To: design office
Subject: kick-off, sorting grapple for small excavators

A purchasing group of municipal works departments is tendering for two-shell hydraulic sorting grapples with a rotator, for excavators of 3 to 6 t. Crews will sort rubble, load timber and pull down sheds and walls. We plan 100 a year.

Work
- Carry 900 kg in the shut shells.
- Close with 9 kN between the edges; shut within 1.5 s.
- Open at least 1,100 mm between the edges. Shells no wider than 600 mm, for trench work.
- Turn endlessly both ways, with at least 700 N m and 18 rpm.
- Survive prying with 20 kN sideways at the shut edges.
- Let soil and rubble up to 25 mm drop out.
- Keep hold of the load if a hose bursts. An overload must not break the rotation drive.

Carrier
- Oil: 250 bar and 30 l/min for gripping, 140 bar and 10 l/min for turning, through half-inch ISO 7241-A couplings. No electric supply.
- The wedge-locking quick coupler takes two 20 mm plates, 256 mm apart inside. Its seats have radii of 17 mm (front) and 22 mm (rear), 225 mm apart, the rear one 60 mm higher.
- Mass up to 280 kg.
- Standing open on its edges, it must fit a depot rack 1,000 mm high.

Use
- Outdoors all year, in dust, mud and rain. Daily care is a grease gun.
- The tender scores repair in the depot: hoses, valves and pins must change with hand tools.

Price and shop
The tender goes to the lowest compliant price, so works cost must stay under 5,000 euros, bought parts included. We are a steel fabricator with a small machine shop. There is no money for patterns or dies on this job, and welders' hours are our bottleneck.

The designer's answer:

**What the grapple has to resist**

The payload is the mild case: 900 kg is 8.8 kN. If half hangs on each shell, at most 200 mm inward of its pivot, it tries to open that shell with 0.9 kN m. Closing 9 kN between edges about half a metre below the pivots takes 4.6 kN m a shell, so closing force sizes the cylinder. Prying sizes the rotator: 20 kN at the shut edges, some 700 mm below the bearing, is 14 kN m of tilt.

That rules out a pendulum link under the coupler, which would swing away from the pry. The head is rigid: two hook plates on a 15 mm base, with a slewing ring below.

**One cylinder or two**

One cylinder per shell would need about 57 mm of bore each, two holding valves, more hoses and something to keep the shells in step. I take one cylinder and two links. The cylinder lies on the slant from the right pivot pin to levers on the left shell, and the links run from those levers to arms below the right pivot, so the shells turn opposite ways. That saves a cylinder and a valve, which the price needs.

With the pivots 400 mm apart and the edges 547 mm from them, a swing of 70.5 degrees opens 1,226 mm. The rod pin sits 100 mm from the left pivot, which makes the stroke 115 mm. An 80 mm bore at 250 bar pushes with 126 kN. Shut, its lever arm is 75 mm, so it gives 9.4 kN m; through the links that becomes 9.9 kN at the edges before friction.

I'd like more bore, but the frame is full. From the middle outward: barrel 46.5 mm, gap 2, link 20, play 0.5, pin cap 4, gap 2, and the cheek's inner face at 75. A 90 mm bore with its wall in proportion would be 105 mm across, and the links are 97 apart. A wider frame costs mass, so 80 stays.

The barrel's plain wall sees 30 × (46.5² + 40²)/(46.5² − 40²) = 200 MPa at 300 bar, against 355 MPa yield for S355. The rod's weakest section is the 24 mm undercut at the piston thread: 94 kN of opening pull makes 208 MPa there. Fatigue there and at the barrel's ports is still to be worked out.

**Links and pins**

The links are worst off when the shells are fully open and only the right one touches the work. The cylinder's 11.2 kN m then goes through a 71 mm arm, 79 kN a link, or 94 if it is prised to the relief's 300 bar. Across the eye's sides that is 94,000/(2 × 13 × 20) = 181 MPa, against a yield of some 1,100 for 450 HB wear plate. On the 20 mm of bush that bears it is 118 MPa. The cylinder rod passes between the left levers, so no pin can run through; each lever has its own overhung trunnion. A trunnion tilts under load, and I estimate nearly three times the mean pressure at the bush's edge. Bronze won't take that, so the link bushes are case-hardened steel. With the load in mid-width the pivots see about 42 MPa at 250 bar, and keep flanged bronze bushes.

All pins are 40 mm 42CrMo4, hardened and ground. A cross bolt locks each main pin to its shell, so wear stays in the bushes.

**Shells that sieve**

Each shell is an 8 mm skin between 12 mm ribs, 540 mm wide, with a 15 mm bevelled edge, all in 450 HB plate. Twenty-four slots of 28 × 100 mm let the fines out and save about 4 kg a shell. They are laser-cut in the flat, before rolling. A 76 mm tube with a 20 mm wall ties ribs, lugs and levers together. If one shell alone meets the work, and at one rib, 12.6 kN m twists it to about 154 MPa, or 185 at 300 bar, against the 199 at which S355 this thick yields in shear. Bending comes on top and must be added before release.

Castings would suit the levers and frame, but there is no pattern money and 100 a year would not repay it. The structure is mostly laser-cut plate, welded in jigs. Welding pulls the plates, so pivot bores and ring seats are finished afterwards.

**Turning without growing wide**

An outside pinion would put the motor some 200 mm off the axis, beyond the hook plates. I use a ring with inner teeth: module 4, 52 teeth, a 14-tooth pinion and the motor 76 mm off the axis, upright under a bolted cover. This also keeps the gear out of the mud. The ring is a bought four-point bearing rated 28 kN m in tilt, twice the pry. Its worst screw takes 2 × 14.1/(16 × 0.121) = 15 kN.

A 125 cm³ orbital motor at 140 bar gives 279 N m. Times 3.71, at an assumed 77% efficiency, that is about 800 N m. Ten litres a minute turns it at 80 rpm, or 20 rpm at the grapple after 5% leakage. A twin relief valve lets the rotation slip at 160 bar. The pinion then pushes on the shaft with 12 kN before friction, and the motor's needle bearings are rated for 14. The back-driven motor's friction must stay within those 2 kN; its maker has to be asked.

**Oil across the turning joint**

A two-passage swivel on the axis carries the gripping oil. Its 40 mm chromed shaft is screwed to the frame; the housing floats on it, stopped from turning by two screw heads, so play in the slewing ring can't bind it. Below, two hoses loop at 52 and 66.5 mm radius, against the 45 they allow, and slide over a bent finger of round bar as the cylinder swings. They end at an over-centre valve flanged to the barrel, with no hose between valve and piston. That valve keeps the grip after a burst, and its relief gives way at 300 bar.

**Putting it together, and taking it apart**

Ring and swivel shaft go on the frame, which is then brought up under the head. The outer ring screws go in from below, turning the frame to bring each one clear of the cheeks. Swivel housing, motor and the head's hoses follow from above. The left shell comes with cylinder and links already pinned, then the right shell, link pin, belly guard, cover, warning plate and outer hoses. For service, four bolts free the cover over motor, valve and swivel. The inner ring screws are checked one by one through a plugged hole in the base.

**Check against the brief**

- Payload: 0.9 kN m a shell against 5.0 available; proof load to be done.
- Closing force: 9.9 kN before friction, about 9.1 after an estimated 8%. Not shown, since 9% would use up the margin, the thinnest here. Friction must be worked out and tested; if it is higher, the rod pin needs a longer arm.
- Shutting time: 0.58 l at 0.5 l/s is 1.15 s. To be tested, because the 6 mm inner hoses run at 18 m/s and lose pressure. At standstill they cost no grip.
- Opening 1,226 mm (1,100 asked), and 544 mm over the tube ends (600 allowed): met.
- Height 885 mm standing open, under 1,000: met.
- Mass: about 250 kg estimated, to be weighed.
- Torque about 800 N m and 20 rpm: to be tested. Rotation is endless: met.
- Prying: the ring is at half its rating; shells, pins, frame, head and hook plates are to be tested.
- Fines: 28 mm slots for 25 mm rubble, met.
- Hose burst and rotation overload: valves provided, function to be tested.
- Coupler and oil couplings: made to the given sizes; try the first hook plates on a coupler.
- Greasing: 14 nipples. Those on the cylinder's eyes, the levers and the links' left ends lie between the cheeks, so access is to be tried, and any out of reach piped outside.
- Hand tools: missed for the two trunnions, which are welded into their levers. Before release they must be fastened so that hand tools free them and the seat still bears 94 kN overhung, which may want thicker levers and so a wider, heavier frame; the model still has the welds. The other pins, the valves and the hoses are bolted or screwed. The two hoses at the holding valve need a ring spanner through the frame's open end, also to be tried.
- Weather and mud: paint, a sealed ring and a rod wiper are specified; to be tested outdoors.
- Electric supply: none needed, met.
- Cost: not costed, so under 5,000 euros isn't shown; prices and welding hours must be added up. One cylinder, laser-cut plate without patterns, and bought ring, motor and valves serve it.

There is no rotation brake. The carrier's closed valve holds position, so an off-centre load can creep through the motor's leakage. I left the brake out for the price, but 5% of 80 rpm, over 3.71, is about 1 rpm, enough to swing a long beam against someone. In an overload a brake on the motor would add its grip to the relief valve's 12 kN, on bearings rated for 14. So the manual must order everyone out of the load's reach until it is set down, and a yellow engraved plate on the head's front wall says the same. Two M6 screws hold it, and their heads stand out no farther than the base's front edge. The hazard stays open: the buyer must be asked whether he needs a brake, which would take a motor with stronger bearings.

design.py (build123d, millimetres) builds the pieces and their assembly, and ends with product, the parts list, where each made piece names the folder of its shop programs. Its other words: bodies: what moves as one, the first standing still; joins: how the copies of a body hold; joints: a tree, each at 0 in the pose drawn; after: joints that move first; stops: copies that meet at the end of a range; loops: pins that close a linkage; couples: gears, screws, belts and cables; cables: drawn only; order: each copy with the way it comes from, and how far; show: about six seconds of the product at work; stands: false if it is held, hung or bolted down; mounted: what a wall, door or bench holds; slack: loose by nature, but captive; part_of: the larger machine; digs: goes into the ground; carries: the load of its use; yearly: how many are made in a year; spec: the ratings, loads, sizes and flows of such a product; drives: what moves each axis; tools: tool points with their payload. Part 1 of 3:

FILE: design.py
"""Rotating two-shell sorting grapple for a 3 to 6 t excavator, standing open on its edges."""
from math import acos, asin, atan2, cos, degrees, dist, hypot, pi, radians, sin, sqrt, tan

from build123d import *
from build123d.topology import SkipClean


ON = (Align.CENTER, Align.CENTER, Align.MIN)
UNDER = (Align.CENTER, Align.CENTER, Align.MAX)


# ---------------------------------------------------------------- geometry
def polar(radius, angle, about=(0, 0)):
    return about[0] + radius * cos(radians(angle)), about[1] + radius * sin(radians(angle))


def bearing(a, b):
    return degrees(atan2(b[1] - a[1], b[0] - a[0]))


def blend(a, b, radius):
    """The hollow arc that joins two rounds (x, y, r) of an anticlockwise outline."""
    span, ra, rb = dist(a[:2], b[:2]), a[2] + radius, b[2] + radius
    return *polar(ra, bearing(a, b) - degrees(acos((span**2 + ra**2 - rb**2) / (2 * span * ra))), a), -radius


def outline(*rounds):
    """A face drawn anticlockwise round (x, y, r) on their tangents: r > 0 bulges, r < 0 is hollow, 0 is a corner."""
    pairs = list(zip(rounds, rounds[1:] + rounds[:1]))
    normals = [bearing(a, b) - degrees(acos(max(-1, min(1, round((a[2] - b[2]) / dist(a[:2], b[:2]), 12))))) for a, b in pairs]
    edges = []
    for k, (a, b) in enumerate(pairs):
        enter, leave = normals[k - 1], normals[k]
        if a[2]:
            sweep = (leave - enter) % 360 if a[2] > 0 else -((enter - leave) % 360)
            edges.append(Edge.make_three_point_arc(*(polar(a[2], enter + sweep * f, a) for f in (0, 0.5, 1))))
        if dist(start := polar(a[2], leave, a), end := polar(b[2], leave, b)) > 1e-4:
            edges.append(Edge.make_line(start, end))
    return Face(Wire(edges))


def folded(line, thickness, radius):
    """The section of a sheet folded along a centre line, with that inside radius."""
    ways = [bearing(a, b) for a, b in zip(line, line[1:])]
    right, left = [], []
    for k, point in enumerate(line):
        before, after = ways[max(k - 1, 0)], ways[min(k, len(ways) - 1)]
        turn = (after - before + 180) % 360 - 180
        if turn:
            hand = 1 if turn > 0 else -1
            centre = polar((radius + thickness / 2) / cos(radians(turn / 2)), before + turn / 2 + 90 * hand, point)
            right.append((*centre, radius + thickness if turn > 0 else -radius))
            left.append((*centre, -radius if turn > 0 else radius + thickness))
        else:
            right.append((*polar(thickness / 2, before - 90, point), 0))
            left.append((*polar(thickness / 2, before + 90, point), 0))
    return outline(*right, *left[::-1])


def toothed(teeth, root, tip, thickness, foot=None):
    """An involute wheel of MODULE at 20 degrees with a tooth on +x; foot is where its flanks run into their root fillets."""
    pitch = MODULE * teeth / 2
    base = pitch * cos(radians(20))
    involute = lambda r: tan(acos(base / r)) - acos(base / r)
    half = lambda r: degrees(thickness / (2 * pitch) + involute(pitch) - involute(r))
    low, step, edges = foot or root, 360 / teeth, []
    radii = [low + (tip - low) * f for f in (0, 0.15, 0.4, 0.7, 1)]
    heel = half(low) + (degrees(0.6 * (low - root) / root) if foot else 0)
    for at in (k * step for k in range(teeth)):
        for hand in (-1, 1):
            flank = [polar(r, at + hand * half(r)) for r in radii]
            edges += [Edge.make_three_point_arc(*flank[:3]), Edge.make_three_point_arc(*flank[2:])]
            if foot:
                middle = polar(root + 0.33 * (low - root), at + hand * (half(low) + 0.23 * (heel - half(low))))
                edges.append(Edge.make_three_point_arc(flank[0], middle, polar(root, at + hand * heel)))
        edges.append(Edge.make_three_point_arc(*(polar(tip, at + f * half(tip)) for f in (-1, 0, 1))))
        edges.append(Edge.make_three_point_arc(*(polar(root, at + a) for a in (heel, step / 2, step - heel))))
    return Face(Wire(edges))


def section(*points):
    """A half section (radius, z) to revolve about z."""
    return Face(Wire.make_polygon([(r, 0, z) for r, z in points]))


def sleeve(bore, outside, length, edge):
    """The half section (radius, z) of a sleeve with its four edges chamfered."""
    a, b = bore / 2, outside / 2
    return [(a + edge, 0), (b - edge, 0), (b, edge), (b, length - edge), (b - edge, length), (a + edge, length), (a, length - edge), (a, edge)]


def run_out(r, z):
    """The corners (radius, z) of the relief between a shoulder at z and a ground journal above it."""
    width, depth = RUN_OUT
    return [(r - depth, z), (r - depth, z + width), (r, z + width)]


def drilled(d, depth, tap=None, tap_depth=0):
    """A blind hole down from z = 0, with its drill point and its thread at the major diameter."""
    mouth = [(tap / 2, 0), (tap / 2, -tap_depth), (d / 2, -tap_depth)] if tap else [(d / 2, 0)]
    return Solid.revolve(section((0, 0), *mouth, (d / 2, -depth), (0, -depth - 0.3 * d)), 360, Axis.Z)


# ---------------------------------------------------------------- sizes
# Threads: (major diameter, pitch, tap drill)
M6, M8, M10, M12 = (6, 1, 5), (8, 1.25, 6.8), (10, 1.5, 8.5), (12, 1.75, 10.2)
M8X1 = (8, 1, 7)  # grease nipples, DIN 71412
M22X15 = (22, 1.5, 20.5)  # screw plug, DIN 908
G14, G38 = (13.157, 1.337, 11.8), (16.662, 1.337, 15.25)  # ports, ISO 228 G1/4 and G3/8
LEAD_IN = 1
RUN_OUT = (3, 0.5)  # width and depth of the relief at a ground shoulder

# Shells: x outward and y up from the pivot, z across
PIVOT_X, PIVOT_Z = 200, 358
SHELL_W, RIB_T, SKIN_T = 540, 12, 8
SKIN_W = SHELL_W - 2 * RIB_T
TUBE_AT, TUBE_D, TUBE_WALL, TUBE_PROUD = (85, 12), 76, 20, 2
WELD_GAP = 0.4
BACK_AT, BACK_R, FLARE = (157, -188), 250, 3
SKIN_R = BACK_R - 3
SKIN_TOP, ROLL_BANDS = 47.5, 9  # the skin's flat top, and the even sectors of its quarter circle
NOSE_R, HEEL, THROAT, RIB_TOE = 46.5, (100, -15, 35), (100, -298, -248), (378, -343)
SLOT_W, SLOT_L, SLOT_PITCH, SLOTS, ROW_START, ROW_PITCH, ROWS = 28, 100, 63, 8, 59, 131, 3
EDGE_T, EDGE_H, EDGE_LAND, EDGE_BEVEL = 15, 80, 3, 30
EDGE_DROP = (PIVOT_Z + polar(BACK_R, FLARE, BACK_AT)[1]) / cos(radians(FLARE))
EDGE_TIP = polar(EDGE_DROP, FLARE - 90, polar(BACK_R, FLARE, BACK_AT))
EDGE_LIP = polar(-EDGE_LAND, FLARE, EDGE_TIP)
SWING = 90 + bearing((0, 0), EDGE_LIP) + degrees(asin(PIVOT_X / hypot(*EDGE_LIP)))
COLLAR_R, EYE_R = 55, 38
LUG_T, LUG_Y = 15, 115
LEVER_Y, LEVER_T, LINK_END_R = 45, 20, 33
ROD_PIN_AT = polar(100, 130)
LEVER_PIN_AT = polar(115, 164)
LINK_PIN_AT = polar(118, -65)
CAP_NOTCH = (4, -52, -14)  # room for the cylinder's cap when the shells are shut
ARM_HOLLOW = (157, -105, -70)
LEVER_NIPPLE_ANGLE, EYE_NIPPLE_ANGLE = 25, 125

# Pins, bushes and links
PIN_D, PIN_PLAY, PIN_NOSE, END_PLAY = 40, 0.12, (1.5, 4), 0.5
BUSH_PRESS, BUSH_CLOSES = 0.08, 0.06  # a bush is bored over size by what it closes when pressed in
PIN_HEAD_D, PIN_HEAD_T = 50, 8
PIN_HEAD_FLAT = 22  # on a main pin's head and square to its cross hole, so that it can be clocked
PIN_COLLAR_D, PIN_COLLAR_L, PIN_COLLAR_FLATS = 56, 36, 52
CROSS_HOLE_D, CROSS_HOLE_Z = 11, 24  # far enough from the lug for bolt, nut and socket to clear the collar's weld
MAIN_PIN_L = 2 * (LUG_Y + LUG_T) + PIN_COLLAR_L + PIN_NOSE[1]
ROD_PIN_L = 2 * LEVER_Y + END_PLAY  # its end washer is drawn tight on the pin, so that the levers aren't pinched on the rod's eye
GREASE_OFFSET, GREASE_D, NIPPLE_DEPTH = 11.5, 4, 8
BUSH_D, BUSH_L, BUSH_FLANGE, BUSH_GROOVE = 50, 44, (66, 2.5), (5, 1)
# A link's bushes are of hardened steel, and bear with their whole length: their grease groove lies outside and feeds four holes
LINK_T, LINK_W, LINK_EYE_R, LINK_NIPPLE_ANGLE = 20, 45, 36, 40
LINK_BUSH_D, LINK_BUSH_FLANGE = 46, (56, 3)
LINK_BUSH_EDGE, LINK_BUSH_GROOVE, LINK_BUSH_HOLE_D, LINK_BUSH_HOLES, LINK_PIN_NOSE = 0.5, (3, 0.6), 2.5, 4, (1, 2)
LINK_Y = LEVER_Y + END_PLAY + LINK_BUSH_FLANGE[1]
LINK_PIN_Y = LINK_Y + LINK_T + END_PLAY
# The rod passes between the left levers, so each has a trunnion of its own, pressed in flush.
# Its seat is bevelled and welded on both faces of the lever, and the seams are dressed flush; only then is its journal hardened
LEVER_PIN_FOOT_D, LEVER_PIN_PRESS, LEVER_PIN_BEVEL = 46, 0.04, 7
END_WASHER_D, END_WASHER_T, END_TAP = 52, 4, (19, 24)
LOCK_WASHER = (8.7, 16.6, 2.5)  # DIN 25201 wedge-locking pair M8, wide, under each end bolt
CAP_PILOT_D, CAP_PILOT_L, CAP_SINK_D = 24, 4, 17.92  # ISO 10642 M8; sunk, since the trunnions pass close to the cheeks
LINK_A = (-PIVOT_X - LEVER_PIN_AT[0], PIVOT_Z + LEVER_PIN_AT[1])
LINK_B = (PIVOT_X + LINK_PIN_AT[0], PIVOT_Z + LINK_PIN_AT[1])
LINK_L = dist(LINK_A, LINK_B)

# Frame: x along it and y up from the line of the pivots
CHEEK_T, CHEEK_Y, RIM_T, RIM_W = 15, 90, 20, 24
FRAME_TOP, FRAME_BOTTOM, SHOULDER_X, FOOT_X, EAR_R = 152, -71, 131, 223, 44
WINDOW = (118, 34, 102)
BOSS_D, BOSS_Y = 70, 68
NAME_PANEL, NAME_FIELD, TYPE_PANEL, PANEL_T = (150, 34, 42), (126, 20), (112, 54, -17), 3
GUARD_L, GUARD_W, GUARD_T, GUARD_NOTCH = 220, 2 * CHEEK_Y, 8, (80, 2 * (CHEEK_Y - CHEEK_T))  # belly guard
GUARD_SCREWS, GUARD_TAP = (-90, -30, 30, 90), (15, 19)
FLANGE_D, FLANGE_T, FLANGE_Z = 290, 25, PIVOT_Z + FRAME_TOP

# Slewing ring, motor and pinion
# 20 kN sideways at the shut edges tilts the ring with 14 kN m: half its rating, and 15 kN on the worst screw.
RING_D, RACE_D, BALL_D, RING_HOLE_D = 344, 282, 14, 11
OUTER_H, INNER_H, RACE_Z = 32, 42, 22
OUTER_PILOT_D, INNER_PILOT_D, PILOT_RECESS, PILOT_H, PILOT_PLAY = 300, 222, 3, 2, 0.2
OUTER_BOLT_R, OUTER_BOLT_COUNT, INNER_BOLT_R, INNER_BOLT_COUNT = 161, 14, 121, 16
OUTER_BOLTS = [polar(OUTER_BOLT_R, 90 + 360 * k / OUTER_BOLT_COUNT) for k in range(OUTER_BOLT_COUNT)]
INNER_BOLTS = [polar(INNER_BOLT_R, 360 * k / INNER_BOLT_COUNT) for k in range(INNER_BOLT_COUNT)]
RING_TAP = (15.5, 18)  # blind, so that no hole comes out under a plate or in a weld
SEAT_DS, SEAT_T, SEAT_BEVEL = (288, 346), 20, 5
INNER_Z = FLANGE_Z + FLANGE_T - PILOT_H
PLUG_AT, PLUG_L = polar(INNER_BOLT_R, 43), 14  # the frame is turned to bring each inner screw under this hole, to be checked or changed
RING_NIPPLE_ANGLE, RING_NIPPLE_Z, TEETH_GREASE_AT = 90 - 180 / OUTER_BOLT_COUNT, INNER_Z + RACE_Z, (48, 94)
BASE_DRAINS, FLANGE_DRAIN, DRAIN_D = [(s * 112, 152) for s in (-1, 1)], (90, 0), 10
MODULE, PINION_TEETH, RING_TEETH, SHIFT, BACKLASH = 4, 14, 52, 0.3, 0.2
MOTOR_Y = MODULE * (RING_TEETH - PINION_TEETH) / 2
MOTOR_PILOT_D, MOTOR_BOLT_X, MOTOR_FLANGE_T = 82.55, 53.2, 14  # SAE A two-bolt flange
MOTOR_WASHER = (13, 20, 2)  # ISO 7092 M12
MOTOR_L, MOTOR_FACE, MOTOR_PORT_Z = 136, 46, 111
SHAFT_L, SHAFT_SHOULDER = 55, 17
SPLINE_D, SPLINE_BORE, SPLINE_W, SPLINE_PLAY, SPLINE_R, SPLINE_ANGLES = 25.4, 21.6, 6.35, 0.06, 0.5, (0, 60, 120)  # SAE J499 6B, one inch
FLANK_PLAY = 0.15  # the pinion centres on its ground bore; its broached flanks stay as hardened, and want more room
PINION_W = SHAFT_L - SHAFT_SHOULDER + END_PLAY  # longer than its seat, so that the end bolt clamps it to the shoulder
PINION_WASHER_D, PINION_WASHER_T = 44, 3  # inside the pinion's root circle, and thin enough for its bolt's head to pass over the frame's flange
PINION_TIP = MODULE * (PINION_TEETH / 2 + 1 + SHIFT)
VALVE_T, RELIEF_W, RELIEF_H, RELIEF_PORT_X = 30, 76, 46, 13
RELIEF_SCREWS = [(x, z) for x in (-28, 28) for z in (-13, 13)]

# Swivel: the shaft's z is up from the frame's flange, and the housing's from the head's base
SWIVEL_D, SWIVEL_PLAY, SWIVEL_SPIGOT_D, SWIVEL_FOOT_D, SWIVEL_FOOT_T = 40, 0.05, 50, 84, 10
SWIVEL_NOSE = (2.5, 7)  # a 20 degree cone that opens the seals
SWIVEL_BOLTS = [polar(34, 45 + 90 * k) for k in range(4)]
OIL_WAY_D, OIL_WAY_R, OIL_WAY_ANGLES, OIL_WAY_STEP = 8.5, 12.5, (300, 120), 32  # the long ways are stepped: each port's core runs on into the foot
PORT_TAP, PORT_DRILL = 13, 16
HOUSING_W, HOUSING_D, HOUSING_H, HOUSING_BORE = 84, 56, 78, 40.2
# The grooves of the housing, (heights, width, root diameter): its seals and guide rings run on the shaft's chrome.
OIL_GROOVES, SEAL_GROOVES, GUIDE_GROOVES = ((28, 50), 10, 45), ((17, 39, 61), 3.2, 47.5), ((8, 70), 5.6, 43)
OIL_WAIST = (8, 1, 3)  # width, depth and ramps of the waists in which the shaft's cross holes end, so that no seal passes over an edge
# The housing floats on the shaft under the end plate, so that the slewing ring's play can't bind it; two screw heads in pockets stop it turning.
TORQUE_SCREWS, TORQUE_POCKET = [(s * 31, -17) for s in (-1, 1)], (14.5, 9)
END_PLATE_D, END_PLATE_T, HOUSING_FLOAT = 54, 5, 2

# Head: y to the back and z up from the top of its base
YAW, BASE_Z, BASE_T = 2, 603, 15
BASE_X, BASE_FRONT, BASE_BACK, BULGE_X, BULGE_R = 163, -181, 190, 184, 600
NECK_D, NECK_T, NECK_H = 356, 4, 48
NECK_HOLE_D, NECK_HOLE_Z = 20, RING_NIPPLE_Z - BASE_Z + BASE_T
HOOK_X, HOOK_T = 128, 20  # wedge-locking quick coupler of the CW kind, with seats 225 apart
FRONT_WALL_Y, FRONT_WALL_T, FRONT_WALL_H, FRONT_WALL_W = -173, 25, 64, 284  # let into the hook plates, flush with their fronts
HOOK_OUTLINE = [(FRONT_WALL_Y, FRONT_WALL_H, 0), (FRONT_WALL_Y + FRONT_WALL_T, FRONT_WALL_H, 0), (FRONT_WALL_Y + FRONT_WALL_T, 0, 0),
                (186, 0, 0), (143, 239, 43), (133, 268, 13), (133, 233, -22), (28, 112, 125), (-62, 191, 6), (-84, 173, -17),
                (-125, 175, 12), (-168, 150, 6), (-162, 139, 5), (-131, 146, -6), (-123, 131, -6), (FRONT_WALL_Y, 77, 0)]
OVAL_AT, OVAL_TILT, OVAL_A, OVAL_B, OVAL_END = (23, 185), 5, 58, 24, 15
BRIDGE_AT, BRIDGE_TILT, BRIDGE_L, BRIDGE_H, BRIDGE_GAP = (-156, 161), -59, 78, 22, (36, 9)
REAR_WALL_Y, REAR_WALL_T, REAR_WALL_H = 170, 12, 129
REAR_NOTCH_W, REAR_NOTCH_Z = 96, 62  # behind the cover's flap, for a key on the relief valve's screws and banjos
WARNING_PLATE, WARNING_Z, WARNING_SCREW_X, WARNING_TAP = (210, 40, 2), 36, 95, (12, 15)  # on the front wall, its screw heads flush with the base's front edge
COVER_T, COVER_BEND, COVER_W, COVER_CORNER = 4, 12, 2 * HOOK_X - 3, 8
COVER_BOLT_X, COVER_BOLT_Z, COVER_TAP, COVER_HOLE_D = 77, 105, (17, 22), 12
COVER_WASHER = (10.7, 21, 2.5)  # DIN 25201 wedge-locking pair M10, wide
COVER_BACK = REAR_WALL_Y + REAR_WALL_T + COVER_T / 2
COVER_LINE = [(FRONT_WALL_Y, FRONT_WALL_H + COVER_T / 2), (-96, FRONT_WALL_H + COVER_T / 2), (-29, 131), (118, 164), (COVER_BACK, 140), (COVER_BACK, REAR_NOTCH_Z - 10)]
TRAY_T, TRAY_BEND, TRAY_W = 6, 14, 74
TRAY_LINE = [(-22, 137), (14, 86), (149, 86), (183, 134)]
PORTS_Y, PORTS_Z, PORT_LEAN, PORT_SPLAY = (40, 135), 113, 20, 25
LAND_W, LAND_DEPTH = 22, 0.2  # ground seats for the sealing washers, on both faces so that one plate serves both sides
BLOCK_W, BLOCK_OUT, BLOCK_UNDER, BLOCK_OVER, BLOCK_PORT = 30, 42, 15, 28, 26
BLOCK_PORT_UP = BLOCK_OVER - BLOCK_PORT * tan(radians(PORT_SPLAY))

# Cylinder: z from the base pin toward the rod, ports on +x
BORE, BARREL_D, ROD_D, ROD_PLAY, UNDERCUT = 80, 93, 40, 0.08, 3  # the barrel bears 200 MPa at the relief's 300 bar, and passes 2 inside the links
CYL_EYE_D, CYL_EYE_W, CYL_EYE_FOOT, CYL_EYE_HEEL = 70, 49, 44, 21
CAP_T, CAP_SPIGOT, CAP_BEVEL, ROD_BEVEL = 7, 8, 5.5, 8
BARREL_Z, BARREL_L = CYL_EYE_FOOT + CAP_T, 198
PISTON_L, HUB_D, HUB_L = 28, 50, 15
PISTON_Z = BARREL_Z + CAP_SPIGOT + HUB_L
PISTON_SEAL, PISTON_GUIDE = (18, 4.2, 69), (3, 10, 77)  # from, width, root diameter; the seal's groove is to ISO 7425-1
ROD_THREAD, GLAND_THREAD, GLAND_THREAD_L = (27, 2, 25), (84, 2, 82), 15
GLAND_L, GLAND_FLANGE, GLAND_NOSE = 31, 5, (66, 3)
GLAND_RING, ROD_SEAL = (5, 6.2, 74), (12, 7, 50)
BACK_UP_T = 1.4  # a back-up ring shares the gland's groove, behind the O-ring and short of the barrel's lead-in
WIPER, WIPER_OPENING, WIPER_H = (29, 5, 48), 45.5, 8  # ISO 6195 A
SPANNER_D, SPANNER_DEPTH, GLAND_SPANNER_R, PISTON_SPANNER_R = 6, 6, 33, 31
# The pad's seam ends 3 short of the cap's girth weld, and the port 13 short of it.
PAD_Z, PAD_L, PAD_W, PAD_X = BARREL_Z + CAP_BEVEL + 7.5, 58, 40, 66
PAD_BEVEL = 5  # oil stands under the pad, so its long seams are bevelled
CYL_PORT_D, CYL_PORTS_Z, PAD_ROD_PORT = 7, (PAD_Z + 9, BARREL_Z + BARREL_L - GLAND_L), PAD_Z + 33
PAD_SCREWS, PAD_TAP = [(y, z) for y in (-14, 14) for z in (PAD_Z + 8, PAD_Z + PAD_L - 8)], (12, 15)
# The feed pipe is a U that enters pad and block from the side, once they are welded all round, and stands 27 off the barrel.
PIPE_D, PIPE_WALL, PIPE_BEND, PIPE_LEG, PIPE_X, PIPE_SOCKET, PIPE_SOCKET_D = 10, 1.5, 20, 20, 57, 5, 10.2
PIPE_SPAN, PIPE_BLOCK_L = CYL_PORTS_Z[1] - PAD_ROD_PORT, 20
LOCK_VALVE_W = 50
ROD_PIN = (-PIVOT_X - ROD_PIN_AT[0], PIVOT_Z + ROD_PIN_AT[1])
DRAWN_IN = dist((PIVOT_X, PIVOT_Z), ROD_PIN)
STROKE = dist((-2 * PIVOT_X, 0), polar(hypot(*ROD_PIN_AT), bearing((0, 0), ROD_PIN_AT) - SWING)) - DRAWN_IN
ROD_L = DRAWN_IN - CYL_EYE_FOOT - PISTON_Z
ROD_END, ROD_SHOULDER, SET_SCREW_L = 1 - HUB_L, PISTON_L - 8, 20
PISTON_RING = (ROD_SHOULDER + 2.8, 3.4, 44.2)  # past the rod's lead-in

# Hose fittings
STUD_L, BANJO_RISE, BANJO_END, SEAL_T = 12, 8, 40, 1.5
HOSE_D, HOSE_R = 13, 53  # compact two-wire hose DN6, 280 bar, whose least bend radius is 45
HOSE_GIVE = 80  # the free length between frame and cylinder
LOOP_AT, LOOP_RS = (-72, 0), (66.5, 52)  # the frame's hoses leave the swivel in two loops, one inside the other, which give as the cylinder swings
# A finger of round bar on the flange's rim carries both loops clear of the levers, and lets them slide
FINGER_D, FINGER_BEND, FINGER_LEG, FINGER_L, FINGER_GAP = 6, 9, 20, 34, 14
ADAPTER_SEAT, HOSE_END_L, FEMALE_L, MALE_L = 10, 58, 126, 92


# ---------------------------------------------------------------- shells
BACK = Pos(*BACK_AT) * Rot(0, 0, FLARE)
TUBE_COLLAR = (*TUBE_AT, COLLAR_R)


def make_side_rib():
    with BuildPart() as rib:
        with BuildSketch():
            add(outline((*EDGE_TIP, 0), (*BACK_AT, BACK_R), (*TUBE_AT, NOSE_R), HEEL, THROAT, (*RIB_TOE, 0)))
            with Locations(TUBE_AT):
                Circle((TUBE_D + WELD_GAP) / 2, mode=Mode.SUBTRACT)
        extrude(amount=RIB_T)
    return rib.part


SKIN_MIDDLE = SKIN_R - SKIN_T / 2
SKIN_LINE = [(-SKIN_TOP, SKIN_MIDDLE), (SKIN_MIDDLE, SKIN_MIDDLE), (SKIN_MIDDLE, EDGE_H - EDGE_DROP)]
SLOTS_Z = [(k - (SLOTS - 1) / 2) * SLOT_PITCH for k in range(SLOTS)]


def on_skin(run, out=0):
    """The place and normal at a length along the skin's middle, counted from the start of its curve."""
    angle = max(90 - degrees(run / SKIN_MIDDLE), 0)
    x, y = polar(SKIN_MIDDLE + out, angle)
    return (x, y - max(run - SKIN_MIDDLE * pi / 2, 0)), angle


def make_skin():
    reach = 30
    with BuildPart() as slots:
        for start in (ROW_START + k * ROW_PITCH for k in range(ROWS)):
            ends = (start + SLOT_W / 2, start + SLOT_L - SLOT_W / 2)
            with BuildSketch():
                Polygon(*(on_skin(run, out)[0] for run, out in zip(ends + ends[::-1], (-reach, -reach, reach, reach))), align=None)
            extrude(amount=SLOT_W / 2, both=True)
            with Locations(*(Plane(origin=at, z_dir=(*polar(1, angle), 0)) for at, angle in map(on_skin, ends))):
                Cylinder(SLOT_W / 2, reach)
    with BuildPart() as band:
        with BuildSketch(Plane.XZ), Locations((SKIN_MIDDLE, 0)):
            Rectangle(SKIN_T, SKIN_W)
        revolve(axis=Axis.Z, revolution_arc=90 / ROLL_BANDS)
    with BuildPart() as skin, SkipClean():
        with PolarLocations(0, ROLL_BANDS, angular_range=90):
            add(band.part, clean=False)
        with Locations((-SKIN_TOP / 2, SKIN_MIDDLE)):
            Box(SKIN_TOP, SKIN_T, SKIN_W)
        with Locations((SKIN_MIDDLE, (EDGE_H - EDGE_DROP) / 2)):
            Box(SKIN_T, EDGE_DROP - EDGE_H, SKIN_W)
        with Locations(*((0, 0, z) for z in SLOTS_Z)):
            add(slots.part, mode=Mode.SUBTRACT)
    return skin.part


EDGE_SECTION = [(0, 0), (EDGE_H, 0), (EDGE_H, EDGE_T), ((EDGE_T - EDGE_LAND) / tan(radians(EDGE_BEVEL)), EDGE_T), (0, EDGE_LAND)]


def make_cutting_edge():
    with BuildPart() as edge:
        with BuildSketch(Plane.YZ):
            Polygon(*EDGE_SECTION, align=None)
        extrude(amount=SKIN_W / 2, both=True)
    return edge.part


def make_torque_tube():
    with BuildPart() as tube:
        Cylinder(TUBE_D / 2, SHELL_W + 2 * TUBE_PROUD)
        Hole(TUBE_D / 2 - TUBE_WALL)
    return tube.part


def lug_blank(*rounds):
    """A lug that wraps the torque tube and ends in a horn on the skin."""
    with BuildSketch() as blank:
        add(outline(TUBE_COLLAR, *rounds))
        with Locations(TUBE_AT):
            Circle((TUBE_D + WELD_GAP) / 2, mode=Mode.SUBTRACT)
        with Locations(BACK * Pos(-SKIN_TOP - WELD_GAP / 2, SKIN_R + WELD_GAP / 2)):
            Rectangle(COLLAR_R, COLLAR_R, align=(Align.MIN, Align.MAX), mode=Mode.SUBTRACT)
    return blank.sketch


def bore_with_lead_ins(at, d, length, edge=LEAD_IN):
    with Locations(at):
        add(Solid.revolve(section((0, 0), (d / 2 + edge, 0), (d / 2, edge), (d / 2, length - edge), (d / 2 + edge, length), (0, length)), 360, Axis.Z), mode=Mode.SUBTRACT)


def make_hinge_lug():
    eye = (0, 0, EYE_R)
    with BuildPart() as lug:
        extrude(lug_blank(blend(TUBE_COLLAR, eye, 20), eye), LUG_T)
        bore_with_lead_ins((0, 0), PIN_D, LUG_T)
    return lug.part


LEVER_NIPPLE = Plane(origin=(*polar(EYE_R - 1, LEVER_NIPPLE_ANGLE, ROD_PIN_AT), LEVER_T / 2), z_dir=(*polar(1, LEVER_NIPPLE_ANGLE), 0))
LEVER_NIPPLE_HOLE = EYE_R - PIN_D / 2 + 2
CYLINDER_LEVER_BORES, LEVER_PIN_SEAT = [((0, 0), PIN_D), (ROD_PIN_AT, PIN_D)], (LEVER_PIN_AT, LEVER_PIN_FOOT_D)
LINK_LEVER_BORES = [((0, 0), PIN_D), (LINK_PIN_AT, PIN_D)]


def make_cylinder_lever():
    eye = (*ROD_PIN_AT, EYE_R - 1)
    with BuildPart() as lever:
        extrude(lug_blank(blend(TUBE_COLLAR, eye, 60), eye, (*LEVER_PIN_AT, LINK_END_R), (0, 0, EYE_R)), LEVER_T)
        for at, d in CYLINDER_LEVER_BORES:
            bore_with_lead_ins(at, d, LEVER_T)
        bore_with_lead_ins(*LEVER_PIN_SEAT, LEVER_T, LEVER_PIN_BEVEL)
        with Locations(LEVER_NIPPLE):
            add(drilled(M8X1[2], LEVER_NIPPLE_HOLE, M8X1[0], NIPPLE_DEPTH), mode=Mode.SUBTRACT)
    return lever.part


def make_link_lever():
    eye = (0, 0, CYL_EYE_D / 2)
    with BuildPart() as lever:
        extrude(lug_blank(blend(TUBE_COLLAR, eye, 15), eye, CAP_NOTCH, (*LINK_PIN_AT, LINK_END_R), ARM_HOLLOW), LEVER_T)
        for at, d in LINK_LEVER_BORES:
            bore_with_lead_ins(at, d, LEVER_T)
    return lever.part


COLLAR_FLAT_L = 2 * (PIN_COLLAR_L - CROSS_HOLE_Z)


def make_pin_collar():
    with BuildPart() as collar:
        revolve(section(*sleeve(PIN_D, PIN_COLLAR_D, PIN_COLLAR_L, LEAD_IN)), Axis.Z)
        with Locations(*(Plane(origin=(s * PIN_COLLAR_FLATS / 2, 0, CROSS_HOLE_Z), x_dir=(0, 0, 1), z_dir=(s, 0, 0)) for s in (-1, 1))):
            Box(COLLAR_FLAT_L, PIN_COLLAR_D, PIN_COLLAR_D, align=ON, mode=Mode.SUBTRACT)
            Hole(CROSS_HOLE_D / 2, PIN_COLLAR_FLATS / 2)
    return collar.part


# ---------------------------------------------------------------- pins, bushes, links
JOURNAL_D = PIN_D - PIN_PLAY


def pin_nose(length, nose=PIN_NOSE):
    return [(JOURNAL_D / 2, length - nose[1]), (JOURNAL_D / 2 - nose[0], length), (0, length)]


def pin_profile(length):
    """A headed pin along +z from under its head."""
    head = PIN_HEAD_D / 2
    return [(0, -PIN_HEAD_T), (head - 2, -PIN_HEAD_T), (head, 2 - PIN_HEAD_T), (head, 0), *run_out(JOURNAL_D / 2, 0), *pin_nose(length)]


def end_tap(*seats):
    with Locations(*seats):
        add(drilled(M8[2], END_TAP[1], M8[0], END_TAP[0]), mode=Mode.SUBTRACT)


CROSS_HOLE = Plane(origin=(PIN_D / 2, 0, 2 * (LUG_Y + LUG_T) + CROSS_HOLE_Z), z_dir=(1, 0, 0))
# Each end of a main pin greases one bush: (nipple's seat, z of the outlet)
GREASE_WAYS = [(Plane(origin=(0, 0, -PIN_HEAD_T), z_dir=(0, 0, -1)), LUG_Y + LUG_T - BOSS_Y - BUSH_L / 2),
               (Plane(origin=(0, GREASE_OFFSET, MAIN_PIN_L)), LUG_Y + LUG_T + BOSS_Y + BUSH_L / 2)]


def make_main_pin():
    with BuildPart() as pin:
        revolve(section(*pin_profile(MAIN_PIN_L)), Axis.Z)
        with Locations((-PIN_HEAD_FLAT, 0, 0)):
            Box(PIN_HEAD_D, PIN_HEAD_D, PIN_HEAD_T, align=(Align.MAX, Align.CENTER, Align.MAX), mode=Mode.SUBTRACT)
        with Locations(CROSS_HOLE):
            Hole(CROSS_HOLE_D / 2)
        for seat, z in GREASE_WAYS:
            with Locations(seat):
                add(drilled(M8X1[2], abs(seat.origin.Z - z) + GREASE_D, M8X1[0], NIPPLE_DEPTH), mode=Mode.SUBTRACT)
            with Locations(Plane(origin=(0, seat.origin.Y, z), z_dir=(0, 1, 0))):
                Cylinder(GREASE_D / 2, PIN_D, align=ON, mode=Mode.SUBTRACT)
    return pin.part


def make_rod_pin():
    """It floats in the rod's eye and in both levers, and each of the three has its nipple."""
    with BuildPart() as pin:
        revolve(section(*pin_profile(ROD_PIN_L)), Axis.Z)
        end_tap((0, 0, ROD_PIN_L))
    return pin.part


LEVER_PIN_L, CAP_RECESS = LINK_PIN_Y - LEVER_Y + LEVER_T, CAP_PILOT_L + END_PLAY


def lever_pin_profile():
    """z = 0 is flush with the lever's inner face."""
    foot, r = (LEVER_PIN_FOOT_D + LEVER_PIN_PRESS) / 2, JOURNAL_D / 2
    return [(0, 0), (foot - LEAD_IN, 0), (foot, LEAD_IN), (foot, LEVER_T), *run_out(r, LEVER_T), (r, LEVER_PIN_L - LEAD_IN), (r - LEAD_IN, LEVER_PIN_L), (0, LEVER_PIN_L)]


def make_lever_pin():
    with BuildPart() as pin:
        revolve(section(*lever_pin_profile()), Axis.Z)
        with Locations((0, 0, LEVER_PIN_L)):
            Hole(CAP_PILOT_D / 2, CAP_RECESS)
        end_tap((0, 0, LEVER_PIN_L - CAP_RECESS))
    return pin.part


def make_link_pin():
    half = pin_nose(LINK_PIN_Y, LINK_PIN_NOSE)
    with BuildPart() as pin:
        revolve(section(*((r, -z) for r, z in half[::-1]), *half), Axis.Z)
        end_tap(*(Plane(origin=(0, 0, s * LINK_PIN_Y), z_dir=(0, 0, s)) for s in (-1, 1)))
    return pin.part


def pin_cap_profile():
    """z = 0 lies on the end of the lever pin."""
    r, pilot, edge = END_WASHER_D / 2, CAP_PILOT_D / 2 - 0.1, LEAD_IN / 2
    return [(0, -CAP_PILOT_L), (pilot - edge, -CAP_PILOT_L), (pilot, edge - CAP_PILOT_L), (pilot, 0), (r, 0), (r, END_WASHER_T - LEAD_IN), (r - LEAD_IN, END_WASHER_T), (0, END_WASHER_T)]


def make_pin_cap():
    with BuildPart() as cap:
        revolve(section(*pin_cap_profile()), Axis.Z)
        with Locations((0, 0, END_WASHER_T)):
            CounterSinkHole(4.5, CAP_SINK_D / 2, counter_sink_angle=90)
    return cap.part


def bush_profile(seat, length, flange=None, edge=LEAD_IN):
    """A bush for a seat of that diameter and length; its flange (diameter, thickness) lies beyond the length."""
    corners = sleeve(PIN_D + BUSH_CLOSES, seat + BUSH_PRESS, length + (flange[1] if flange else 0), edge)
    if flange:
        corners[3:5] = [(corners[2][0], length), (flange[0] / 2, length), (flange[0] / 2, length + flange[1])]
    return corners


def greased_bush(seat, length, flange=None, fed_from_outside=True):
    with BuildPart() as bush:
        revolve(section(*bush_profile(seat, length, flange)), Axis.Z)
        with Locations((0, 0, length / 2)):
            Cylinder(PIN_D / 2 + BUSH_GROOVE[1], BUSH_GROOVE[0], mode=Mode.SUBTRACT)
            if fed_from_outside:
                Cylinder(GREASE_D / 2, seat, rotation=(0, 90, 0), align=ON, mode=Mode.SUBTRACT)
    return bush.part


def make_pivot_bush():
    return greased_bush(BUSH_D, BUSH_L, BUSH_FLANGE, fed_from_outside=False)


def make_eye_bush():
    return greased_bush(BUSH_D, BUSH_L)


LINK_BUSH_PROFILE = bush_profile(LINK_BUSH_D, LINK_T, LINK_BUSH_FLANGE, LINK_BUSH_EDGE)
LINK_BUSH_CHANNEL = ((LINK_T - LINK_BUSH_GROOVE[0]) / 2, LINK_BUSH_GROOVE[0], LINK_BUSH_D - 2 * LINK_BUSH_GROOVE[1])  # from, width, root diameter
LINK_BUSH_RELIEF = (LINK_T - LEAD_IN, LEAD_IN, LINK_BUSH_D - RUN_OUT[1])  # for the grinding wheel, under the link's lead-in
LINK_BUSH_FEEDS = [Plane(origin=(*polar(LINK_BUSH_D / 2, angle), LINK_T / 2), z_dir=(*polar(1, angle), 0)) for angle in range(0, 360, 360 // LINK_BUSH_HOLES)]


def make_link_bush():
    with BuildPart() as bush:
        revolve(section(*LINK_BUSH_PROFILE), Axis.Z)
        groove(LINK_BUSH_CHANNEL, LINK_BUSH_FLANGE[0])
        groove(LINK_BUSH_RELIEF, LINK_BUSH_FLANGE[0])
        with Locations(*LINK_BUSH_FEEDS):
            Hole(LINK_BUSH_HOLE_D / 2, LINK_BUSH_D / 4)
    return bush.part


def washer(bore, outside, thickness):
    with BuildPart() as ring:
        Cylinder(outside / 2, thickness, align=ON)
        Hole(bore / 2)
    return ring.part


def make_end_washer():
    return washer(9, END_WASHER_D, END_WASHER_T)


LINK_EYES = [(0, 180 - LINK_NIPPLE_ANGLE), (LINK_L, LINK_NIPPLE_ANGLE)]  # x, and the angle of its nipple
LINK_NIPPLES = [Plane(origin=(*polar(LINK_EYE_R, angle, (x, 0)), LINK_T / 2), z_dir=(*polar(1, angle), 0)) for x, angle in LINK_EYES]
LINK_WALL = LINK_EYE_R - LINK_BUSH_D / 2


def make_link():
    with BuildPart() as link:
        with BuildSketch() as shape:
            with Locations((LINK_L / 2, 0)):
                Rectangle(LINK_L, LINK_W)
            with Locations((0, 0), (LINK_L, 0)):
                Circle(LINK_EYE_R)
            fillet([v for v in shape.vertices() if abs(abs(v.Y) - LINK_W / 2) < 0.01], 40)
        extrude(amount=LINK_T)
        for x, _ in LINK_EYES:
            bore_with_lead_ins((x, 0), LINK_BUSH_D, LINK_T)
        with Locations(*LINK_NIPPLES):
            add(drilled(M8X1[2], LINK_WALL + 2, M8X1[0], NIPPLE_DEPTH), mode=Mode.SUBTRACT)
    return link.part


# ---------------------------------------------------------------- frame
GUARD_SEATS = [Plane(origin=(x, FRAME_BOTTOM + GUARD_T, CHEEK_T / 2), z_dir=(0, -1, 0)) for x in GUARD_SCREWS]


def make_cheek():
    ear = [(s * PIVOT_X, 0, EAR_R) for s in (1, -1)]
    with BuildPart() as cheek:
        with BuildSketch():
            add(outline((GUARD_L / 2, FRAME_BOTTOM, 0), *ear, (-GUARD_L / 2, FRAME_BOTTOM, 0)))
            Polygon((-FOOT_X, 0), (FOOT_X, 0), (SHOULDER_X, FRAME_TOP), (-SHOULDER_X, FRAME_TOP), align=None)
            with Locations((0, FRAME_BOTTOM)):
                Rectangle(GUARD_L + 1, 2 * GUARD_T, mode=Mode.SUBTRACT)
            with Locations((0, WINDOW[2])):
                SlotOverall(*WINDOW[:2], mode=Mode.SUBTRACT)
            with GridLocations(2 * PIVOT_X, 0, 2, 1):
                Circle((BOSS_D + WELD_GAP) / 2, mode=Mode.SUBTRACT)
        extrude(amount=CHEEK_T)
        with Locations(*GUARD_SEATS):
            add(drilled(M6[2], GUARD_TAP[1], M6[0], GUARD_TAP[0]), mode=Mode.SUBTRACT)
    return cheek.part


def make_cheek_rim():
    slope = atan2(FOOT_X - SHOULDER_X, FRAME_TOP)
    foot = FOOT_X - RIM_W / cos(slope)
    shoulder = foot - (FRAME_TOP - RIM_W) * tan(slope)
    with BuildPart() as rim:
        with BuildSketch() as band:
            Polygon((foot, 0), (FOOT_X, 0), (SHOULDER_X, FRAME_TOP), (-SHOULDER_X, FRAME_TOP), (-FOOT_X, 0), (-foot, 0),
                    (-shoulder, FRAME_TOP - RIM_W), (shoulder, FRAME_TOP - RIM_W), align=None)
            fillet(band.vertices().group_by(Axis.Y)[1], 15)
            with GridLocations(2 * PIVOT_X, 0, 2, 1):
                Circle((BOSS_D + WELD_GAP) / 2, mode=Mode.SUBTRACT)
        extrude(amount=RIM_T)
    return rim.part


def make_pivot_boss():
    with BuildPart() as boss:
        revolve(section(*sleeve(BUSH_D, BOSS_D, BUSH_L, LEAD_IN)), Axis.Z)
    return boss.part


def make_name_panel():
    with BuildPart() as panel:
        with BuildSketch():
            RectangleRounded(*NAME_PANEL[:2], 9)
            RectangleRounded(*NAME_FIELD, 4, mode=Mode.SUBTRACT)
        extrude(amount=PANEL_T)
    return panel.part


def make_type_panel():
    with BuildPart() as panel:
        with BuildSketch():
            RectangleRounded(*TYPE_PANEL[:2], 9)
        extrude(amount=PANEL_T)
    return panel.part


GUARD_SINK_D = 13.44  # ISO 10642 M6
GUARD_HOLES = [(x, s * (CHEEK_Y - CHEEK_T / 2)) for x in GUARD_SCREWS for s in (-1, 1)]


def make_belly_guard():
    with BuildPart() as guard:
        with BuildSketch():
            Rectangle(GUARD_L, GUARD_W)
            with Locations((GUARD_L / 2, 0)):
                RectangleRounded(2 * GUARD_NOTCH[0], GUARD_NOTCH[1], 10, mode=Mode.SUBTRACT)
        extrude(amount=-GUARD_T)
        with Locations(*GUARD_HOLES):
            CounterSinkHole(3.3, GUARD_SINK_D / 2, counter_sink_angle=90)
    return guard.part


def make_frame_flange():
    with BuildPart() as flange:
        Cylinder(FLANGE_D / 2, FLANGE_T - PILOT_H, align=ON)
        Cylinder((INNER_PILOT_D - PILOT_PLAY) / 2, FLANGE_T, align=ON)
        chamfer(flange.edges().group_by(Axis.Z)[-1], LEAD_IN / 2)
        Hole(SWIVEL_SPIGOT_D / 2)
        chamfer(flange.edges().group_by(Axis.Z)[-1].sort_by(SortBy.RADIUS)[0], LEAD_IN / 2)
        with Locations(*((*at, FLANGE_T - PILOT_H) for at in INNER_BOLTS)):
            add(drilled(M10[2], RING_TAP[1], M10[0], RING_TAP[0]), mode=Mode.SUBTRACT)
        with Locations(*SWIVEL_BOLTS):
            Hole(M8[0] / 2)
        with Locations(FLANGE_DRAIN):
            Hole(DRAIN_D / 2)
    return flange.part


def make_hose_guide():
    """Its leg stands up along z, and its finger lies along x."""
    with BuildPart() as guide:
        with BuildLine(Plane.XZ):
            FilletPolyline((0, FINGER_BEND + FINGER_LEG), (0, 0), (FINGER_BEND + FINGER_L, 0), radius=FINGER_BEND)
        with BuildSketch(Plane.XY.offset(FINGER_BEND + FINGER_LEG)):
            Circle(FINGER_D / 2)
        sweep()
        chamfer(guide.faces().filter_by(GeomType.PLANE).edges(), LEAD_IN)
    return guide.part


# ---------------------------------------------------------------- head
MOTOR_BOLTS = [(s * MOTOR_BOLT_X, MOTOR_Y) for s in (-1, 1)]
SWIVEL_HOLE_D = SWIVEL_D + 4
# The teeth are greased from outside, through a drilling from the base's rear edge
TEETH_NIPPLE = Plane(origin=(TEETH_GREASE_AT[0], BASE_BACK, -BASE_T / 2), z_dir=(0, 1, 0))
TEETH_OUTLET, TEETH_WAY_L = Plane(origin=(*TEETH_GREASE_AT, -BASE_T), z_dir=(0, 0, -1)), BASE_BACK - TEETH_GREASE_AT[1] + GREASE_D / 2


def make_head_base():
    """z = 0 is its top."""
    with BuildPart() as base:
        extrude(outline((BASE_X, BASE_FRONT, 0), (BULGE_X - BULGE_R, 0, BULGE_R), (BASE_X, BASE_BACK, 0),
                        (-BASE_X, BASE_BACK, 0), (BULGE_R - BULGE_X, 0, BULGE_R), (-BASE_X, BASE_FRONT, 0)), BASE_T, dir=(0, 0, -1))
        for d, places in ((SWIVEL_HOLE_D, [(0, 0)]), (MOTOR_PILOT_D, [(0, MOTOR_Y)]), (M12[0], MOTOR_BOLTS), (M8[0], TORQUE_SCREWS), (M22X15[0], [PLUG_AT]), (DRAIN_D, BASE_DRAINS)):
            with Locations(*places):
                Hole(d / 2)
        with Locations(TEETH_NIPPLE):
            add(drilled(M8X1[2], TEETH_WAY_L, M8X1[0], NIPPLE_DEPTH), mode=Mode.SUBTRACT)
        with Locations(TEETH_OUTLET):
            Hole(GREASE_D / 2, BASE_T / 2)
    return base.part


def make_ring_seat():
    """Welded under the base, inside the ring guard; it is ground true and tapped for the outer ring afterwards. z = 0 is its top"""
    bore, rim, pilot, face, edge = SEAT_DS[0] / 2, SEAT_DS[1] / 2, (OUTER_PILOT_D - PILOT_PLAY) / 2, PILOT_H - SEAT_T, LEAD_IN / 2
    with BuildPart() as seat:
        revolve(section((bore, 0), (bore, -SEAT_T), (pilot - edge, -SEAT_T), (pilot, edge - SEAT_T), (pilot, face), (rim, face), (rim, -SEAT_BEVEL), (rim - SEAT_BEVEL, 0)), Axis.Z)
        with Locations(*((*at, face) for at in OUTER_BOLTS)):
            Hole(M10[2] / 2)
            Cylinder(M10[0] / 2, RING_TAP[0], align=ON, mode=Mode.SUBTRACT)
    return seat.part


def make_hook_plate():
    side = ((OVAL_A - OVAL_END) ** 2 + OVAL_B**2 - OVAL_END**2) / (2 * (OVAL_B - OVAL_END))
    oval = outline((OVAL_A - OVAL_END, 0, OVAL_END), (0, OVAL_B - side, side), (OVAL_END - OVAL_A, 0, OVAL_END), (0, side - OVAL_B, side))
    with BuildPart() as plate:
        with BuildSketch():
            add(outline(*HOOK_OUTLINE))
            with Locations(Pos(*OVAL_AT) * Rot(0, 0, OVAL_TILT)):
                add(oval, mode=Mode.SUBTRACT)
        extrude(amount=HOOK_T)
        with Locations(*((y, PORTS_Z) for y in PORTS_Y)):
            Hole(G14[0] / 2)
            with Locations((0, 0, 0), (0, 0, HOOK_T)):
                Box(LAND_W, LAND_W, 2 * LAND_DEPTH, mode=Mode.SUBTRACT)
    return plate.part


def make_slot_bridge():
    with BuildPart() as bridge:
        with BuildSketch():
            add(outline((0, 0, 0), (BRIDGE_L, 0, 0), (BRIDGE_L - 9, BRIDGE_H - 9, 9), (9, BRIDGE_H - 9, 9)))
            with Locations((BRIDGE_L / 2, 0)):
                RectangleRounded(BRIDGE_GAP[0], 2 * BRIDGE_GAP[1], 6, mode=Mode.SUBTRACT)
        extrude(amount=HOOK_T)
    return bridge.part


FRONT_WALL_SEATS = [Plane(origin=(s * COVER_BOLT_X, FRONT_WALL_H, FRONT_WALL_T / 2), z_dir=(0, 1, 0)) for s in (-1, 1)]


def make_front_wall():
    with BuildPart() as wall:
        Box(FRONT_WALL_W, FRONT_WALL_H, FRONT_WALL_T, align=(Align.CENTER, Align.MIN, Align.MIN))
        with Locations(*FRONT_WALL_SEATS):
            add(drilled(M10[2], COVER_TAP[1], M10[0], COVER_TAP[0]), mode=Mode.SUBTRACT)
        with Locations(*((s * WARNING_SCREW_X, WARNING_Z, FRONT_WALL_T) for s in (-1, 1))):
            add(drilled(M6[2], WARNING_TAP[1], M6[0], WARNING_TAP[0]), mode=Mode.SUBTRACT)
    return wall.part


def make_warning_plate():
    with BuildPart() as plate:
        with BuildSketch():
            RectangleRounded(*WARNING_PLATE[:2], 6)
            with GridLocations(2 * WARNING_SCREW_X, 0, 2, 1):
                Circle(3.3, mode=Mode.SUBTRACT)
        extrude(amount=WARNING_PLATE[2])
    return plate.part


def make_rear_wall():
    with BuildPart() as wall:
        with BuildSketch():
            Rectangle(2 * HOOK_X, REAR_WALL_H, align=(Align.CENTER, Align.MIN))
            with Locations((0, REAR_WALL_H)):
                RectangleRounded(REAR_NOTCH_W, 2 * (REAR_WALL_H - REAR_NOTCH_Z), 15, mode=Mode.SUBTRACT)
        extrude(amount=REAR_WALL_T)
        with Locations(*((s * COVER_BOLT_X, COVER_BOLT_Z) for s in (-1, 1))):
            Hole(M10[0] / 2)
    return wall.part


# Seats of the cover's bolts, in the cover's section (x to the back, y up) and across it
COVER_SEATS = [Plane(origin=(*at, s * COVER_BOLT_X), z_dir=way) for s in (-1, 1) for at, way in (
    ((FRONT_WALL_Y + FRONT_WALL_T / 2, FRONT_WALL_H + COVER_T), (0, 1, 0)), ((COVER_BACK + COVER_T / 2, COVER_BOLT_Z), (1, 0, 0)))]


def make_cover():
    with BuildPart() as cover:
        extrude(folded(COVER_LINE, COVER_T, COVER_BEND), COVER_W / 2, both=True)
        fillet([edge for edge in cover.edges() if abs(edge.length - COVER_T) < 0.01], COVER_CORNER)
        with Locations(*COVER_SEATS):
            Hole(COVER_HOLE_D / 2, COVER_T + 1)
    return cover.part


def make_hose_tray():
    with BuildPart() as tray:
        extrude(folded(TRAY_LINE, TRAY_T, TRAY_BEND), TRAY_W, dir=(0, 0, 1))
    return tray.part


def make_ring_guard():
    """The seam is on +x and the hole for the slewing ring's nipple on -x."""
    with BuildPart() as guard:
        Cylinder(NECK_D / 2, NECK_H, align=UNDER)
        Hole(NECK_D / 2 - NECK_T)
        with Locations(Plane(origin=(0, 0, NECK_HOLE_Z), z_dir=(-1, 0, 0))):
            Cylinder(NECK_HOLE_D / 2, NECK_D, align=ON, mode=Mode.SUBTRACT)
    return guard.part


BLOCK_SEAT = Plane(origin=(BLOCK_PORT, BLOCK_PORT_UP, 0), x_dir=(0, 0, 1), z_dir=(*polar(1, 90 - PORT_SPLAY), 0))
BLOCK_INLET, BLOCK_INLET_DEPTH, BLOCK_DRILL = Plane(origin=(0, -1, 0), z_dir=(-1, 0, 0)), 16, 19

def make_port_block():
    """x points away from the hook plate and y up."""
    with BuildPart() as block:
        with BuildSketch():
            Polygon((0, -BLOCK_UNDER), (BLOCK_OUT, -BLOCK_UNDER), (BLOCK_OUT, BLOCK_OVER - BLOCK_OUT * tan(radians(PORT_SPLAY))), (0, BLOCK_OVER), align=None)
        extrude(amount=BLOCK_W / 2, both=True)
        with Locations(BLOCK_SEAT):
            add(drilled(G38[2], BLOCK_DRILL, G38[0], PORT_TAP), mode=Mode.SUBTRACT)
        with Locations(BLOCK_INLET):
            add(drilled(OIL_WAY_D, BLOCK_INLET_DEPTH), mode=Mode.SUBTRACT)
    return block.part


# ---------------------------------------------------------------- rotation
TOOTH = MODULE * (pi / 2 + 2 * SHIFT * tan(radians(20)))
OUTER_Z = BASE_Z - BASE_T - SEAT_T + PILOT_H - OUTER_H
RING_NIPPLE = Plane(origin=(*polar(RING_D / 2, RING_NIPPLE_ANGLE), RING_NIPPLE_Z - OUTER_Z), z_dir=(*polar(1, RING_NIPPLE_ANGLE), 0))


def make_outer_ring():
    with BuildPart() as ring:
        revolve(section(*sleeve(RACE_D + 1, RING_D, OUTER_H, LEAD_IN)), Axis.Z)
        with Locations((0, 0, INNER_Z + RACE_Z - OUTER_Z)):
            Torus(RACE_D / 2, BALL_D / 2 + 0.1, mode=Mode.SUBTRACT)
        with Locations((0, 0, OUTER_H)):
            Hole(OUTER_PILOT_D / 2, PILOT_RECESS)
        with Locations(*OUTER_BOLTS):
            Hole(RING_HOLE_D / 2)
        with Locations(RING_NIPPLE):
            Hole(M8X1[0] / 2, NIPPLE_DEPTH)
    return ring.part


def make_inner_ring():
    pitch = MODULE * (RING_TEETH / 2 + SHIFT)
    with BuildPart() as ring:
        Cylinder((RACE_D - 1) / 2, INNER_H, align=ON)
        with Locations((0, 0, RACE_Z)):
            Torus(RACE_D / 2, BALL_D / 2)
        Cylinder(INNER_PILOT_D / 2, PILOT_RECESS, align=ON, mode=Mode.SUBTRACT)
        extrude(toothed(RING_TEETH, pitch - 0.8 * MODULE, pitch + 1.25 * MODULE, TOOTH + BACKLASH), INNER_H, dir=(0, 0, 1), mode=Mode.SUBTRACT)
        with Locations(*INNER_BOLTS):
            Hole(RING_HOLE_D / 2)
    return ring.part


def make_pinion():
    root = PINION_TIP - 2.25 * MODULE
    with BuildPart() as pinion:
        extrude(toothed(PINION_TEETH, root, PINION_TIP, TOOTH - BACKLASH, foot=root + 2.2), PINION_W, dir=(0, 0, 1))
        bore_with_lead_ins((0, 0), SPLINE_BORE, PINION_W)
        with BuildSketch():
            for angle in SPLINE_ANGLES:
                RectangleRounded(SPLINE_D, SPLINE_W, SPLINE_R, rotation=angle)
        extrude(amount=PINION_W, mode=Mode.SUBTRACT)
    return pinion.part


def make_pinion_washer():
    return washer(9, PINION_WASHER_D, PINION_WASHER_T)


def make_motor():
    """z = 0 is the face of its flange; the valve's face looks along +y."""
    with BuildPart() as motor:
        extrude(outline((MOTOR_BOLT_X, 0, 13), (0, 0, 47), (-MOTOR_BOLT_X, 0, 13), (0, 0, 47)), MOTOR_FLANGE_T, dir=(0, 0, 1))
        pilot = (MOTOR_PILOT_D - 0.1) / 2
        revolve(section((0, -6), (pilot - LEAD_IN, -6), (pilot, LEAD_IN - 6), (pilot, 0), (38, 1), (38, 70), (42, 74), (42, MOTOR_L - 10), (39, MOTOR_L - 7), (0, MOTOR_L - 7)), Axis.Z)
        with Locations((0, MOTOR_FACE, MOTOR_PORT_Z)):
            Box(RELIEF_W - 4, 30, RELIEF_H - 10, align=(Align.CENTER, Align.MAX, Align.CENTER))
        with BuildSketch(Plane.XY.offset(MOTOR_L - 7)), PolarLocations(29, 7):
            RegularPolygon(6.5, 6, major_radius=False)
        extrude(amount=7)
        with GridLocations(2 * MOTOR_BOLT_X, 0, 2, 1):
            Hole(6.75)
        with Locations((0, 0, 40)):
            Hole(15, 50)
        with Locations(*(Plane(origin=(x, MOTOR_FACE, MOTOR_PORT_Z + z), z_dir=(0, 1, 0)) for x, z in RELIEF_SCREWS)):
            Hole(M6[0] / 2, 14)
    return motor.part


def make_motor_shaft():
    with BuildPart() as shaft:
        with BuildSketch(Plane.XY.offset(-SHAFT_L)):
            for angle in SPLINE_ANGLES:
                Rectangle(SPLINE_D, SPLINE_W - FLANK_PLAY, rotation=angle)
            Circle((SPLINE_BORE - SPLINE_PLAY) / 2)
        extrude(amount=SHAFT_L - SHAFT_SHOULDER)
        r = (SPLINE_D - SPLINE_PLAY) / 2
        revolve(section((0, -SHAFT_L), (r - LEAD_IN, -SHAFT_L), (r, LEAD_IN - SHAFT_L), (r, 0), (0, 0)), Axis.Z, mode=Mode.INTERSECT)
        revolve(section((0, -SHAFT_SHOULDER), (14.95, -SHAFT_SHOULDER), (14.95, 39.9), (0, 39.9)), Axis.Z)
        with Locations(Plane(origin=(0, 0, -SHAFT_L), z_dir=(0, 0, -1))):
            Hole(M8[0] / 2, END_TAP[0])
    return shaft.part


def hexagon(across, start, end):
    with BuildSketch(Plane.XY.offset(start)) as flats:
        RegularPolygon(across / 2, 6, major_radius=False)
    extrude(flats.sketch, end - start, dir=(0, 0, 1))


RELIEF_PORTS = [Plane(origin=(s * RELIEF_PORT_X, VALVE_T, 0), x_dir=(0, 0, -1), z_dir=(0, 1, 0)) for s in (-1, 1)]


def make_relief_valve():
    """y = 0 is the face that lies on the motor. Its two ports there and their O-rings come with it"""
    with BuildPart() as valve:
        Box(RELIEF_W, VALVE_T, RELIEF_H, align=(Align.CENTER, Align.MIN, Align.CENTER))
        with BuildSketch(Plane.YZ), Locations((VALVE_T / 2, 0)):
            RegularPolygon(9.5, 6, major_radius=False)
        extrude(amount=RELIEF_W / 2 + 14, both=True)
        with Locations(*RELIEF_PORTS):
            Hole(G14[0] / 2, PORT_TAP)
        with Locations(*(Plane(origin=(x, VALVE_T, z), z_dir=(0, 1, 0)) for x, z in RELIEF_SCREWS)):
            Hole(3.3, VALVE_T)
    return valve.part


HOUSING_Z = BASE_Z - FLANGE_Z - FLANGE_T
SWIVEL_TOP, OIL_Z = HOUSING_Z + HOUSING_H + HOUSING_FLOAT, [HOUSING_Z + z for z in OIL_GROOVES[0]]
SWIVEL_PORTS = [Plane(origin=(*polar(OIL_WAY_R, angle), -FLANGE_T), x_dir=(1, 0, 0), z_dir=(0, 0, -1)) for angle in OIL_WAY_ANGLES]
OIL_OUTLETS = [Plane(origin=(*polar(SWIVEL_D / 2, angle), z), z_dir=(*polar(1, angle), 0)) for angle, z in zip(OIL_WAY_ANGLES, OIL_Z)]
OIL_WAY_DEPTHS = [FLANGE_T + z + OIL_WAY_D / 2 for z in OIL_Z]


def swivel_profile():
    r, spigot, foot = (SWIVEL_D - SWIVEL_PLAY) / 2, (SWIVEL_SPIGOT_D - SWIVEL_PLAY) / 2, SWIVEL_FOOT_D / 2
    return [(0, -FLANGE_T), (spigot - LEAD_IN, -FLANGE_T), (spigot, LEAD_IN - FLANGE_T), (spigot, 0), (foot, 0), (foot, SWIVEL_FOOT_T), *run_out(r, SWIVEL_FOOT_T),
            (r, SWIVEL_TOP - SWIVEL_NOSE[1]), (r - SWIVEL_NOSE[0], SWIVEL_TOP), (0, SWIVEL_TOP)]


def oil_waist(z):
    r, (width, depth, ramp) = (SWIVEL_D - SWIVEL_PLAY) / 2, OIL_WAIST
    return [(r, z + width / 2 + ramp), (r - depth, z + width / 2), (r - depth, z - width / 2), (r, z - width / 2 - ramp)]


def make_swivel_shaft():
    with BuildPart() as shaft:
        revolve(section(*swivel_profile()), Axis.Z)
        for z in OIL_Z:
            revolve(section(*oil_waist(z), (SWIVEL_D, z)), Axis.Z, mode=Mode.SUBTRACT)
        with Locations(*SWIVEL_BOLTS):
            Hole(4.5)
        for port, outlet, depth in zip(SWIVEL_PORTS, OIL_OUTLETS, OIL_WAY_DEPTHS):
            with Locations(port):
                add(drilled(G14[2], OIL_WAY_STEP, G14[0], PORT_TAP), mode=Mode.SUBTRACT)
                add(drilled(OIL_WAY_D, depth), mode=Mode.SUBTRACT)
            with Locations(outlet):
                Hole(CYL_PORT_D / 2, SWIVEL_D / 2 - OIL_WAY_R)
        end_tap((0, 0, SWIVEL_TOP))
    return shaft.part


HOUSING_PORTS = [Plane(origin=(s * HOUSING_W / 2, 0, z), x_dir=(0, -1, 0), z_dir=(s, 0, 0)) for s, z in zip((1, -1), OIL_GROOVES[0])]
